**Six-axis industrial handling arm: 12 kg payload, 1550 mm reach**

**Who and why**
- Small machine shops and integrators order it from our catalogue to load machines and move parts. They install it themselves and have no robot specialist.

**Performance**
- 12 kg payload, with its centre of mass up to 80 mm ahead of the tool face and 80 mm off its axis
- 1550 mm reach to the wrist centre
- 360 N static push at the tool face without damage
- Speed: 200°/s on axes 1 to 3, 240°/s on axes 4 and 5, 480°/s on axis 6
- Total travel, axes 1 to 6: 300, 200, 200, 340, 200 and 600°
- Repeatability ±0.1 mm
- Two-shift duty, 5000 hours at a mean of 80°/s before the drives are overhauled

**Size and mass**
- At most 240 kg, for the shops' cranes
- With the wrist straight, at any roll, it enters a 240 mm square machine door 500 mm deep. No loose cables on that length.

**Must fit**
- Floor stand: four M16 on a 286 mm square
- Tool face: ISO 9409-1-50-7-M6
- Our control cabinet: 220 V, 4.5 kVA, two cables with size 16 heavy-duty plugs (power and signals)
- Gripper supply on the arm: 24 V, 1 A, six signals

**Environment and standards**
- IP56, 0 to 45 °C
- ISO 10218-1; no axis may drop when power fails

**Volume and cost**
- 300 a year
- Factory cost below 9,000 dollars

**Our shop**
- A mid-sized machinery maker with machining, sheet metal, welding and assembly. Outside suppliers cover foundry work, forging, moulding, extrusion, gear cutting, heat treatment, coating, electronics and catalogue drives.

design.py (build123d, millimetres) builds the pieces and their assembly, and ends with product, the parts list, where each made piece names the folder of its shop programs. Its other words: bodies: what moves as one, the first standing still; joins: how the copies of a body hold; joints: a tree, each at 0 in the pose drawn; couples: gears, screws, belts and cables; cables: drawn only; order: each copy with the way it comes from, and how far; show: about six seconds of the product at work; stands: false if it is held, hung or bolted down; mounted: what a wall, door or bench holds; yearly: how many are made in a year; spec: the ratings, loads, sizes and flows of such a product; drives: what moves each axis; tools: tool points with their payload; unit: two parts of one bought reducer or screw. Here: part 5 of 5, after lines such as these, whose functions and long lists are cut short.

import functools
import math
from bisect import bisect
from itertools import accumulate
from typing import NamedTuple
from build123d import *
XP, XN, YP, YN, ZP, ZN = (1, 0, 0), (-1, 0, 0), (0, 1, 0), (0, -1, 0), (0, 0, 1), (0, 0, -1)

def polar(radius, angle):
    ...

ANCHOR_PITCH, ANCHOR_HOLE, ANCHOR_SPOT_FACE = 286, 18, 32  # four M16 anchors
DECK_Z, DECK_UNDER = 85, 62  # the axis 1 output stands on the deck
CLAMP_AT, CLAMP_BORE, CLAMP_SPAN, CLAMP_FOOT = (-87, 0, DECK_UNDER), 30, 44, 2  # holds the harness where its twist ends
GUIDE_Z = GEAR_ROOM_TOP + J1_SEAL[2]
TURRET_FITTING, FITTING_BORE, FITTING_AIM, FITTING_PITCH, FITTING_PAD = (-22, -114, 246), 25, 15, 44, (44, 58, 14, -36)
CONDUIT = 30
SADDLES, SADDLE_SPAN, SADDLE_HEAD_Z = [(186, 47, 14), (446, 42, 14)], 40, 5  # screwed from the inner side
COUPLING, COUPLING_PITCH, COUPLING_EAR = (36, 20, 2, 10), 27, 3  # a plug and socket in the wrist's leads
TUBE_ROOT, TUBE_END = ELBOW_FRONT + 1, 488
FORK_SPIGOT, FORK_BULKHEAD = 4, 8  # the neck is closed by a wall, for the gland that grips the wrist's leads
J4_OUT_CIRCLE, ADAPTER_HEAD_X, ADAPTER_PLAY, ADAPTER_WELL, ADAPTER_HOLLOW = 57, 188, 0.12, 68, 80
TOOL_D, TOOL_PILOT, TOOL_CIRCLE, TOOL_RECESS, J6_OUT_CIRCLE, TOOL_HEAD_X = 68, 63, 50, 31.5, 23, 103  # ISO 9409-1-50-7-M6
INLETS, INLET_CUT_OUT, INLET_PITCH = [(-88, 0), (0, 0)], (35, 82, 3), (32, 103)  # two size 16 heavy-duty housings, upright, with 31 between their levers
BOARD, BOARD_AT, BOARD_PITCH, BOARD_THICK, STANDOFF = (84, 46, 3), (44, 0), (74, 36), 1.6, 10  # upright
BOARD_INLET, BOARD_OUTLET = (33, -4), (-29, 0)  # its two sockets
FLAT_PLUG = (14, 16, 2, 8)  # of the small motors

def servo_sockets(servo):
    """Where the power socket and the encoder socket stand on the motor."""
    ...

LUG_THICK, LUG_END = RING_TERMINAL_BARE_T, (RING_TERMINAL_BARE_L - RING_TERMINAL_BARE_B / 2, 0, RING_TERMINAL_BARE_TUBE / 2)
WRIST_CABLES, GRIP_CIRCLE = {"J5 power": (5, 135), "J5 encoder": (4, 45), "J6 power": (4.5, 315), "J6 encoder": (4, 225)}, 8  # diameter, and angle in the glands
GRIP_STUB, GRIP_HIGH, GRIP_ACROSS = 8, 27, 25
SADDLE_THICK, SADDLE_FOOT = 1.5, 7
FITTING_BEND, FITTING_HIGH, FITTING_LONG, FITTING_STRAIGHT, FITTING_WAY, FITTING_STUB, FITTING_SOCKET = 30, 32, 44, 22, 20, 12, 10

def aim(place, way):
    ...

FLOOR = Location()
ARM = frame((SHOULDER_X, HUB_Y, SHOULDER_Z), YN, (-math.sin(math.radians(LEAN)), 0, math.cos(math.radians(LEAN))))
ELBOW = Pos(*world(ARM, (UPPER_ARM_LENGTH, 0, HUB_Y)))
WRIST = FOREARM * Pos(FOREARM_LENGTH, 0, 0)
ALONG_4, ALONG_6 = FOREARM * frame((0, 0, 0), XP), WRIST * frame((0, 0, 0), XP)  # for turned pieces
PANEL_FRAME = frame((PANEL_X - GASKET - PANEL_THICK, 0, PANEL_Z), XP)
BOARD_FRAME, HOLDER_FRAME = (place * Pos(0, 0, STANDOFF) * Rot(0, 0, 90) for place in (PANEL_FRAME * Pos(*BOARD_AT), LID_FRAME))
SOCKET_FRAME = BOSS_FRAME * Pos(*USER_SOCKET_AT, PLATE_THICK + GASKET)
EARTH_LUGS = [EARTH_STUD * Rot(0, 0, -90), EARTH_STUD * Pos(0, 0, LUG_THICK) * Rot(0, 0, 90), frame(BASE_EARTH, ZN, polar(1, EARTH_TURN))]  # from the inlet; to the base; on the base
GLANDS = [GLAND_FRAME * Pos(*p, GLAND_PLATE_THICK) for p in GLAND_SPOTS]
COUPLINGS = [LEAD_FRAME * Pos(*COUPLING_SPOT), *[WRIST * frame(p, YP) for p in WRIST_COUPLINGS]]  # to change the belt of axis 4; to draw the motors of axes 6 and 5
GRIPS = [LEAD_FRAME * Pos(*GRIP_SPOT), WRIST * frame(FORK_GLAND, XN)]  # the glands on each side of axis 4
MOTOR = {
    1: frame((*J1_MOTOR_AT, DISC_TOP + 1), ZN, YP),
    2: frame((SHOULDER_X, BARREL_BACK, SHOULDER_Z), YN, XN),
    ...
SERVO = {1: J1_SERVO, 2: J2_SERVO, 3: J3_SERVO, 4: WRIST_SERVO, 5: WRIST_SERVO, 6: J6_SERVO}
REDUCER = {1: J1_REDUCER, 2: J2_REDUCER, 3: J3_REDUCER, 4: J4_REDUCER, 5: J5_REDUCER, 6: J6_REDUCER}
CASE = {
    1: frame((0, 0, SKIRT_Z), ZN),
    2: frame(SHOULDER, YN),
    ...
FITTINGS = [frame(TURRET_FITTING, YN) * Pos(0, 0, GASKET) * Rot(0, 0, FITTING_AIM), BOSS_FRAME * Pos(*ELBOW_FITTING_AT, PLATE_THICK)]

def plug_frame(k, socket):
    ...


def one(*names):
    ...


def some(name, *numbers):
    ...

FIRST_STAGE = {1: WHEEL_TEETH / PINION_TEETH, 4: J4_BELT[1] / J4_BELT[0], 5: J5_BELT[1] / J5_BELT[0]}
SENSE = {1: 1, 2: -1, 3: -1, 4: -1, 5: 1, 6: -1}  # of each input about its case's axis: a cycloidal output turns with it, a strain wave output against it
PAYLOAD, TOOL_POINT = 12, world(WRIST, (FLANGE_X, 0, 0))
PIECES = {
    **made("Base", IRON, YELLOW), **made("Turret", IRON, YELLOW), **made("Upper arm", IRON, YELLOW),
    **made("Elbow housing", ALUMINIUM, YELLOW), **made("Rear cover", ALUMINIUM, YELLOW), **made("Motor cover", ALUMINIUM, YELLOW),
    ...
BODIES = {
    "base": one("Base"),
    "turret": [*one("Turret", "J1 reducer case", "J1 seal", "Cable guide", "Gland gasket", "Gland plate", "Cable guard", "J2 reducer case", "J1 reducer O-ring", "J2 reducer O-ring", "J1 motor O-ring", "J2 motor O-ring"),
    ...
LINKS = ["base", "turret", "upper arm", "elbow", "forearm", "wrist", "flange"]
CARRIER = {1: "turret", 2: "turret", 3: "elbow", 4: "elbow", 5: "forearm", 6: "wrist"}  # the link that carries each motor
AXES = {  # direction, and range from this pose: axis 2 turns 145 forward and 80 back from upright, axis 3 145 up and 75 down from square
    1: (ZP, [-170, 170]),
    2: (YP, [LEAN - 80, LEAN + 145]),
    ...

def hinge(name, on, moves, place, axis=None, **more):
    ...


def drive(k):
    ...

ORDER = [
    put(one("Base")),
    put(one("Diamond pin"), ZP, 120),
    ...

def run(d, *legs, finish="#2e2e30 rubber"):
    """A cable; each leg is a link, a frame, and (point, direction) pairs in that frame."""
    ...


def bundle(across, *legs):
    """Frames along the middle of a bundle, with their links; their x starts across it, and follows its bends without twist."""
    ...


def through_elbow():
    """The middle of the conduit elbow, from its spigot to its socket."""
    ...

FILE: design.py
CONDUIT_Z, CLAMP_Z = SADDLES[0][2] + CONDUIT / 2 + 0.2 + SADDLE_THICK, DECK_UNDER - CLAMP_BORE / 2 - 0.2 - SADDLE_THICK
SERVICE_LOOPS = [  # in the box: of the power leads, and of the signal leads
    bundle(YN, ("base", FLOOR, ((-210, -93, 59), (1, 0.1, 0.1)), ((-177, -79, 84), (0.3, 0.5, 1)), ((-190, -62, 119), (-1, 0.4, 0.7)), ((-242, -53, 113), (-1, -0.2, -0.9)), ((-250, -51, 69), (0.5, 0, -0.9)), ((-206, -23, 45), (1, 0.3, 0.1)))),
    bundle(YN, ("base", FLOOR, ((-241, 44, 79), (0.2, 1, -0.1)), ((-231, 83, 69), (0.7, 1, -0.6)), ((-196, 91, 46), (1, -0.5, -0.5)), ((-172, 48, 40), (0.2, -1, 0.1)))),
]
IN_BASE = [  # through the clamp, round a slack loop under the deck, and up the tube of axis 1
    ("base", FLOOR, ((-140, 6, CLAMP_Z), (1, -0.08, 0)), ((CLAMP_AT[0], 4, CLAMP_Z), (1, 0, -0.15)), ((-9, -49, 27), (1, -0.8, 0)), ((60, -96, 46), (1, 0, 0.1)), ((107, -54, 49), (0.1, 1, -0.1)), ((47, 0, 29), XN), ((-2, -2, 69), (-0.2, 0.1, 0.9))),
    ("turret", FLOOR, ((0, -4, GUIDE_Z), ZP)),
]
# Both loops hang free over their axes and bend with them; the points hold for this pose
# That of axis 3 is 585 long and meets the elbow along the axis, so that it stays outside the arm; neither needs a bend under three diameters in its whole range
IN_CONDUIT = [
    through_elbow(),
    ("turret", ARM, ((-160, 75, 37), (0.2, -1, 0.3)), ((-101, 2, 78), (1, -0.4, 0.5))),
    ("upper arm", ARM, ((87, 20, 63), (1, 0.4, -0.7)), *[((x, y, CONDUIT_Z), XP) for x, y, _ in SADDLES], ((515, 34, 55), (1, -0.3, 0.8)), ((600, -26, 177), (1, -0.3, 0.9)), ((656, -42, 202), (1, -0.3, 0.1))),
    ("elbow", ARM, ((713, -68, 190), (1, -0.7, -0.6)), ((749, -108, 139), (0.2, -0.6, -1))),
    ("elbow", FITTINGS[1], *[((0, 0, z), ZN) for z in (FITTING_STRAIGHT, FITTING_STRAIGHT - FITTING_SOCKET, -FITTING_STUB)]),
]
HARNESS = bundle(YN, *IN_BASE, ("turret", FLOOR, ((-6, -42, TURRET_FITTING[2]), (-0.3, -1, 0))), *IN_CONDUIT)
AT_TURRET, AT_CONDUIT = len(IN_BASE[0]) - 1, len(IN_BASE[0]) + 3  # frames up to the cable guide, and up to the conduit's start
POWER, SIGNAL, EARTH, OUTSIDE = "#d9631e rubber", "#2f7d46 rubber", "#7fae2a rubber", "#2e2e30 rubber"
LEADS = {  # diameter, and radius and angle in the bundle
    "J1 power": (9, 14, 20), "J2 power": (9, 14, -20), "J3 power": (6.5, 0, 0), "J4 power": (5, 6.7, 0), "J5 power": (5, 6.7, 45), "J6 power": (4.5, 6.7, 90),
    "J1 encoder": (6, 12.5, 56), "J2 encoder": (6, 12.5, -56), "J3 encoder": (4.5, 6.7, 135), "J4 encoder": (4, 6.7, 180), "J5 encoder": (4, 6.7, 225), "J6 encoder": (4, 6.7, 270), "user": (5, 6.7, 315),
}
COIL_R, COIL_TURNS, COIL_STEPS = 26, 4, 40  # the wrist's leads lie in the forearm in loose turns, which wind and unwind with axis 4


def colour(name):
    return OUTSIDE if name[:2] in ("J1", "J2") else POWER if "power" in name else SIGNAL

def from_inlet(name, *legs):
    """From its inlet round a service loop, along the harness to the turret or to the elbow, and on."""
    d, *spot = LEADS[name]
    inlet, (u, v) = "power" not in name, polar(*spot)
    start = ("base", PANEL_FRAME, ((INLETS[inlet][0] - u, -2 * v, 20), ZP))
    frames = SERVICE_LOOPS[inlet] + (HARNESS[:AT_TURRET] if colour(name) == OUTSIDE else HARNESS)
    return run(d, start, *[(link, place, ((u, v, 0), ZP)) for link, place in frames], *legs, finish=colour(name))


def by_gland(k, inside, outside):
    """Up the column, out through a gland, and on."""
    return ("turret", FLOOR, *inside), ("turret", GLANDS[k], ((0, 0, -8), ZP), ((0, 0, 25), ZP)), ("turret", FLOOR, *outside)


def to_plug(k, socket):
    return ("turret", plug_frame(k, socket), ((0, 0, 34), ZN))


def to_socket(k, socket, side=None):
    """The end at a small motor's flat plug: on its top, on the side that looks along the shaft (1) or away from it (-1), or on a flank (YP, YN)."""
    top = Vector(servo_sockets(SERVO[k])[socket]) + (FLAT_PLUG[3], 0, 0)
    if side is None:
        return (CARRIER[k], MOTOR[k], (top, XN))
    out = Vector(side) if side in (YP, YN) else Vector(0, 0, side)
    return (CARRIER[k], MOTOR[k], (top - (FLAT_PLUG[3] / 2, 0, 0) + out * (FLAT_PLUG[side not in (YP, YN)] / 2), -out))


def at_coupling(k, name, end):
    """A lead where it enters a coupling (end = -1) or leaves it (1)."""
    across = 7.5 - 5 * list(WRIST_CABLES).index(name) if k == 0 else 4 if "power" in name else -4
    return ("forearm" if k else "elbow", COUPLINGS[k], ((end * COUPLING[0] / 2, across, COUPLING[3] / 2), XP))


def in_elbow(*stops):
    return ("elbow", ELBOW, *stops)


def in_fork(*stops):
    return ("forearm", WRIST, *stops)


def coil(start):
    """One lead's loose turns, from the adapter to the fork's gland: it swings out of the bundle at that angle, and in again."""
    long = TUBE_END - FORK_SPIGOT - GRIP_HIGH - ADAPTER_HEAD_X

    def at(t):
        radius = COIL_R - (COIL_R - GRIP_CIRCLE / 2) * math.cos(math.pi * t) ** 4
        return Vector(*polar(radius, start + 360 * COIL_TURNS * (t - math.sin(math.tau * t) / math.tau)), ADAPTER_HEAD_X + long * t)

    return [(at(t), at(t + 0.001) - at(t - 0.001)) for t in (k / COIL_STEPS for k in range(COIL_STEPS))]


def to_wrist(name, loop, way):
    """From the elbow's coupling round to the first gland, through the bore of axis 4, round the coil, and through the second gland to the wrist's coupling."""
    d, angle = WRIST_CABLES[name]
    gripped = [((*polar(GRIP_CIRCLE / 2, angle), z), ZN) for z in (GRIP_HIGH, -GRIP_STUB)]
    return run(d, at_coupling(0, name, 1), in_elbow(*loop), ("elbow", GRIPS[0], *gripped), ("forearm", ALONG_4, *coil(-angle)), ("forearm", GRIPS[1], *gripped),
               in_fork(*way), at_coupling(1 if "J6" in name else 2, name, -1), finish=colour(name))


def to_axis_5(name, socket, side, way):
    """The motor's tail: from its coupling, back through the far window."""
    return run(LEADS[name][0], at_coupling(2, name, 1), in_fork(*way), to_socket(5, socket, side), finish=colour(name))


def to_axis_6(name, socket, side, spiral, bore):
    """The motor's tail: from its coupling, in a spiral that winds and unwinds with axis 5, and through the trunnion."""
    return run(LEADS[name][0], at_coupling(1, name, 1), in_fork(*spiral), ("wrist", WRIST, bore), to_socket(6, socket, side), finish=colour(name))


def at_lug(k, way=-1):
    return ("base", EARTH_LUGS[k], (LUG_END, (way, 0, 0)))


CABLES = [
    from_inlet("J1 power", *by_gland(0, [((11, -6, 256), (0.5, -1, 0.8)), ((48, -28, 292), (1, 0.4, 1))], [((55, 212, 291), (-0.6, 1, 0.2)), ((0, 248, 313), (-0.8, -0.1, 0.2))]), to_plug(1, 0)),
    from_inlet("J2 power", *by_gland(3, [((28, -4, 257), (1, -0.6, 0.8)), ((76, -15, 279), (1, 0.4, 0.3))], [((46, 155, 354), (-0.9, 0, 1)), ((21, 144, 443), (0.6, 0.1, 1))]), to_plug(2, 0)),
    from_inlet("J1 encoder", *by_gland(2, [((66, -28, 277), (1, -0.3, 0.4))], [((66, 190, 330), (-0.8, 1, 0.3)), ((-9, 223, 356), (-1, -0.4, 0.2))]), to_plug(1, 1)),
    from_inlet("J2 encoder", *by_gland(1, [((14, -12, 243), (0.3, -0.6, 1)), ((55, -15, 281), (1, 0.8, 0.4))], [((50, 170, 340), (-0.3, 0.7, 1)), ((45, 190, 437), (0.4, 0, 1))]), to_plug(2, 1)),
    from_inlet("J3 power", in_elbow(((69, -36, 115), (-0.8, 0.2, -1)), ((35, 7, 62), (-0.7, 1, -0.6))), to_socket(3, 0, 1)),
    from_inlet("J3 encoder", in_elbow(((82, -47, 147), (-1, 0.4, -0.5)), ((40, -7, 79), (-0.1, 1, -0.3)), ((19, 50, 50), (-0.4, 1, 0.1)), ((3, 98, 61), (-0.3, 1, -0.7))), to_socket(3, 1)),
    from_inlet("J4 power", in_elbow(((59, -44, 159), (-1, 0.5, 0.1))), to_socket(4, 0, YP)),
    from_inlet("J4 encoder", in_elbow(((76, -48, 130), (-1, 0.3, 0)), ((41, -40, 140), (-1, 0.3, 0.4))), to_socket(4, 1, YP)),
    from_inlet("user", in_elbow(((69, -28, 168), (0.1, 0.4, 1)), ((77, -33, 192), (0.7, -1, 0.9))), ("elbow", SOCKET_FRAME, ((0, 0, -14), ZP))),
    from_inlet("J5 power", in_elbow(((74, -47, 180), (-0.8, 0.6, 1))), at_coupling(0, "J5 power", -1)),
    from_inlet("J5 encoder", in_elbow(((58, -51, 128), (-1, 0.1, 0.4))), at_coupling(0, "J5 encoder", -1)),
    from_inlet("J6 power", in_elbow(((78, -47, 186), (-0.8, 0.4, 1))), at_coupling(0, "J6 power", -1)),
    from_inlet("J6 encoder", in_elbow(((66, -50, 147), (-1, 0.1, 0.8))), at_coupling(0, "J6 encoder", -1)),
    to_wrist("J5 power", [((45, 39, 196), (-1, 0.6, -0.5)), ((13, 38, 186), (-1, -0.9, -0.3)), ((9, 9, 179), (0.6, -1, -0.2))], [((-160, 43, -23), (0.7, 1, 0))]),
    to_wrist("J5 encoder", [((37, 43, 199), (-1, 0.1, -0.3)), ((11, 24, 185), (0, -1, -0.4))], [((-162, 47, -13), (0.8, 1, -0.3))]),
    to_wrist("J6 power", [((44, 38, 207), (-1, 0.4, -0.5)), ((17, 34, 196), (-0.9, -1, -0.6)), ((16, 12, 186), (0.7, -1, -0.4))], [((-170, 39, 13), (1, 0.5, 0.2))]),
    to_wrist("J6 encoder", [((41, 38, 211), (-1, 0.2, -0.5)), ((10, 14, 194), (0.1, -0.9, -0.7))], [((-159, 48, 20), (1, 1, 0.1))]),
    to_axis_5("J5 power", 0, YP, [((-33, 78, -12), (0.1, 0.1, 0.8)), ((-52, 80, 14), (-0.9, 0, 0.2)), ((-119, 72, 2), (-1, -0.4, -0.1)), ((-152, 31, -30), (-0.3, -1, 0.2))]),
    to_axis_5("J5 encoder", 1, -1, [((-36, 74, -6), (0.1, -0.1, 1)), ((-50, 74, 15), (-1, 0, 0.3)), ((-124, 74, -7), (-1, -0.2, 0.5))]),
    to_axis_6("J6 power", 0, -1, [((27, 80, 14), (0.4, 0, -1)), ((5, 80, -34), XN), ((-19, 73, -8), (0.1, -0.3, 1))], ((-8, 53, 8), (0.4, -1, 0))),
    to_axis_6("J6 encoder", 1, 1, [((-4, 76, 36), (0.9, -0.2, 0.2)), ((36, 75, -4), (-0.5, 0.2, -0.9)), ((12, 71, -15), (-1, -0.7, 0.2))], ((5, 41, -4), (-0.1, -1, 0.3))),
    run(CONDUIT, *[(link, place, ((0, 0, 0), ZP)) for link, place in HARNESS[AT_CONDUIT:-1]]),
    run(3, ("base", HOLDER_FRAME, ((29, 5, 8), (1, 0, 1))), ("base", FLOOR, ((-236, 100, 137), (1, 0, 0.3)), ((-190, 66, 132), (0, -1, -0.5))), ("base", BOARD_FRAME, ((*BOARD_INLET, BOARD_THICK + 7), ZN)), finish="red rubber"),
    run(4, ("base", BOARD_FRAME, ((*BOARD_OUTLET, BOARD_THICK + 7), ZP)), ("base", FLOOR, ((-252, 22, 45), (0, -1, -0.1))), ("base", PANEL_FRAME, ((INLETS[1][0], -34, 20), ZN)), finish=SIGNAL),
    run(4, ("base", PANEL_FRAME, ((INLETS[0][0], -34, 20), ZP)), ("base", FLOOR, ((-241, -56, 20), (-0.4, 0.9, -0.2))), at_lug(0), finish=EARTH),
    run(4, at_lug(1, 1), ("base", FLOOR, ((-228, -22, 138), (0.8, 1, 0)), ((-213, 54, 107), (0, 1, -0.7)), ((-134, 70, 47), (1, -0.1, -0.1))), at_lug(2), finish=EARTH),
]

product = {
    "name": "Six-axis handling arm, 12 kg, 1550 mm",
    "yearly": 300,
    "pieces": PIECES,
    "bodies": BODIES,
    "joins": [
        ["J1 cable tube-1", "Base-1", "press"], ["J4 cable tube-1", "Forearm adapter-1", "press"], ["Cable guide-1", "Turret-1", "press"],
        ["Stop pin-1", "Base-1", "press"], ["Stop sleeve-1", "Stop pin-1", "press"],
        # Lip seals, caps and m6 dowels are sold over size for their press; they are drawn at their names' sizes
        ["J1 seal-1", "Turret-1", "press"], ["J4 seal-1", "Elbow housing-1", "press"], ["J5 seal-1", "Wrist fork-1", "press"], ["J6 end cap-1", "J6 reducer output-1", "press"],
        # The support bearing of axis 5 has one ring pressed, and the other set in retaining compound where the reducer's own bearing puts it
        ["J5 bearing outer ring-1", "Wrist fork-1", "glue"], ["J5 bearing inner ring-1", "Trunnion-1", "press"],
        *[[pin, link, "press"] for pin, link in zip([*some("Diamond pin", 1, 2, 3), *some("Dowel", 4, 5, 6)], one("Base", "Upper arm", "Upper arm", "Forearm adapter", "Wrist fork", "Wrist body"))],
        *[[f"Standoff-{k}", "Connector plate-1" if k < 5 else "Battery lid-1", "press"] for k in range(1, 7)],  # self-clinching
        *[[c, "Battery holder-1", "snap"] for c in some("Backup cell", 1, 2)],
    ],
    "joints": [
        *[hinge(f"J{k}", LINKS[k - 1], LINKS[k], WRIST if k > 4 else CASE[k], axis, range=span) for k, (axis, span) in AXES.items()],
        *[hinge(f"J{k} input", CARRIER[k], f"J{k} input", CASE[k]) for k in FIRST_STAGE],
        *[hinge(f"J{k} rotor", CARRIER[k], f"J{k} rotor", MOTOR[k], aim(CASE[k], ZP)) for k in SERVO],
    ],
    "couples": [
        *[{"follows": f"J{k} input" if k in FIRST_STAGE else f"J{k} rotor", "drive": f"J{k}", "ratio": SENSE[k] * REDUCER[k].ratio, "between": one(f"J{k} reducer input", f"J{k} reducer output"), "unit": True} for k in SERVO],
        {"follows": "J1 rotor", "drive": "J1 input", "ratio": -FIRST_STAGE[1], "between": one("Pinion", "Centre gear")},
        *[{"follows": f"J{k} rotor", "drive": f"J{k} input", "between": one(f"J{k} motor pulley", f"J{k} reducer pulley"), "belt": f"J{k} belt-1"} for k in (4, 5)],
    ],
    "drives": [drive(k) for k in SERVO],
    "tools": [{"on": "Tool flange-1", "at": TOOL_POINT, "payload_kg": PAYLOAD}],
    "cables": CABLES,
    "order": ORDER,
    "show": [
        {"move": {"J1": -50, "J2": 55, "J3": 15, "J5": -50}, "seconds": 1.3},
        {"move": {"J2": 72, "J3": 20, "J5": -38, "J6": 90}, "seconds": 0.6},
        {"move": {"J1": 0, "J2": 15, "J3": 30, "J4": 100, "J5": -70}, "seconds": 1.1},
        {"move": {"J1": 70, "J2": 60, "J3": 10, "J4": 0, "J5": -40, "J6": -280}, "seconds": 1.3},
        {"move": {"J1": 30, "J2": 10, "J3": 20, "J4": -100, "J5": 50}, "seconds": 0.9},
        {"move": {"J1": 0, "J2": 0, "J3": 0, "J4": 0, "J5": 0, "J6": 0}, "seconds": 0.9},
    ],
    "stands": False,
    "mounted": ["Base-1"],
    "spec": {
        "grams": 226000, "ip": 56,
        "mates": [["Tool flange-1", f"PCD {TOOL_CIRCLE}"], ["Base-1", f"holes {ANCHOR_PITCH}"]],
        "loads": [{"on": "Tool flange-1", "newtons": 30 * PAYLOAD, "way": list(ZN), "at": TOOL_POINT}],  # the payload at 3 g
    },
}
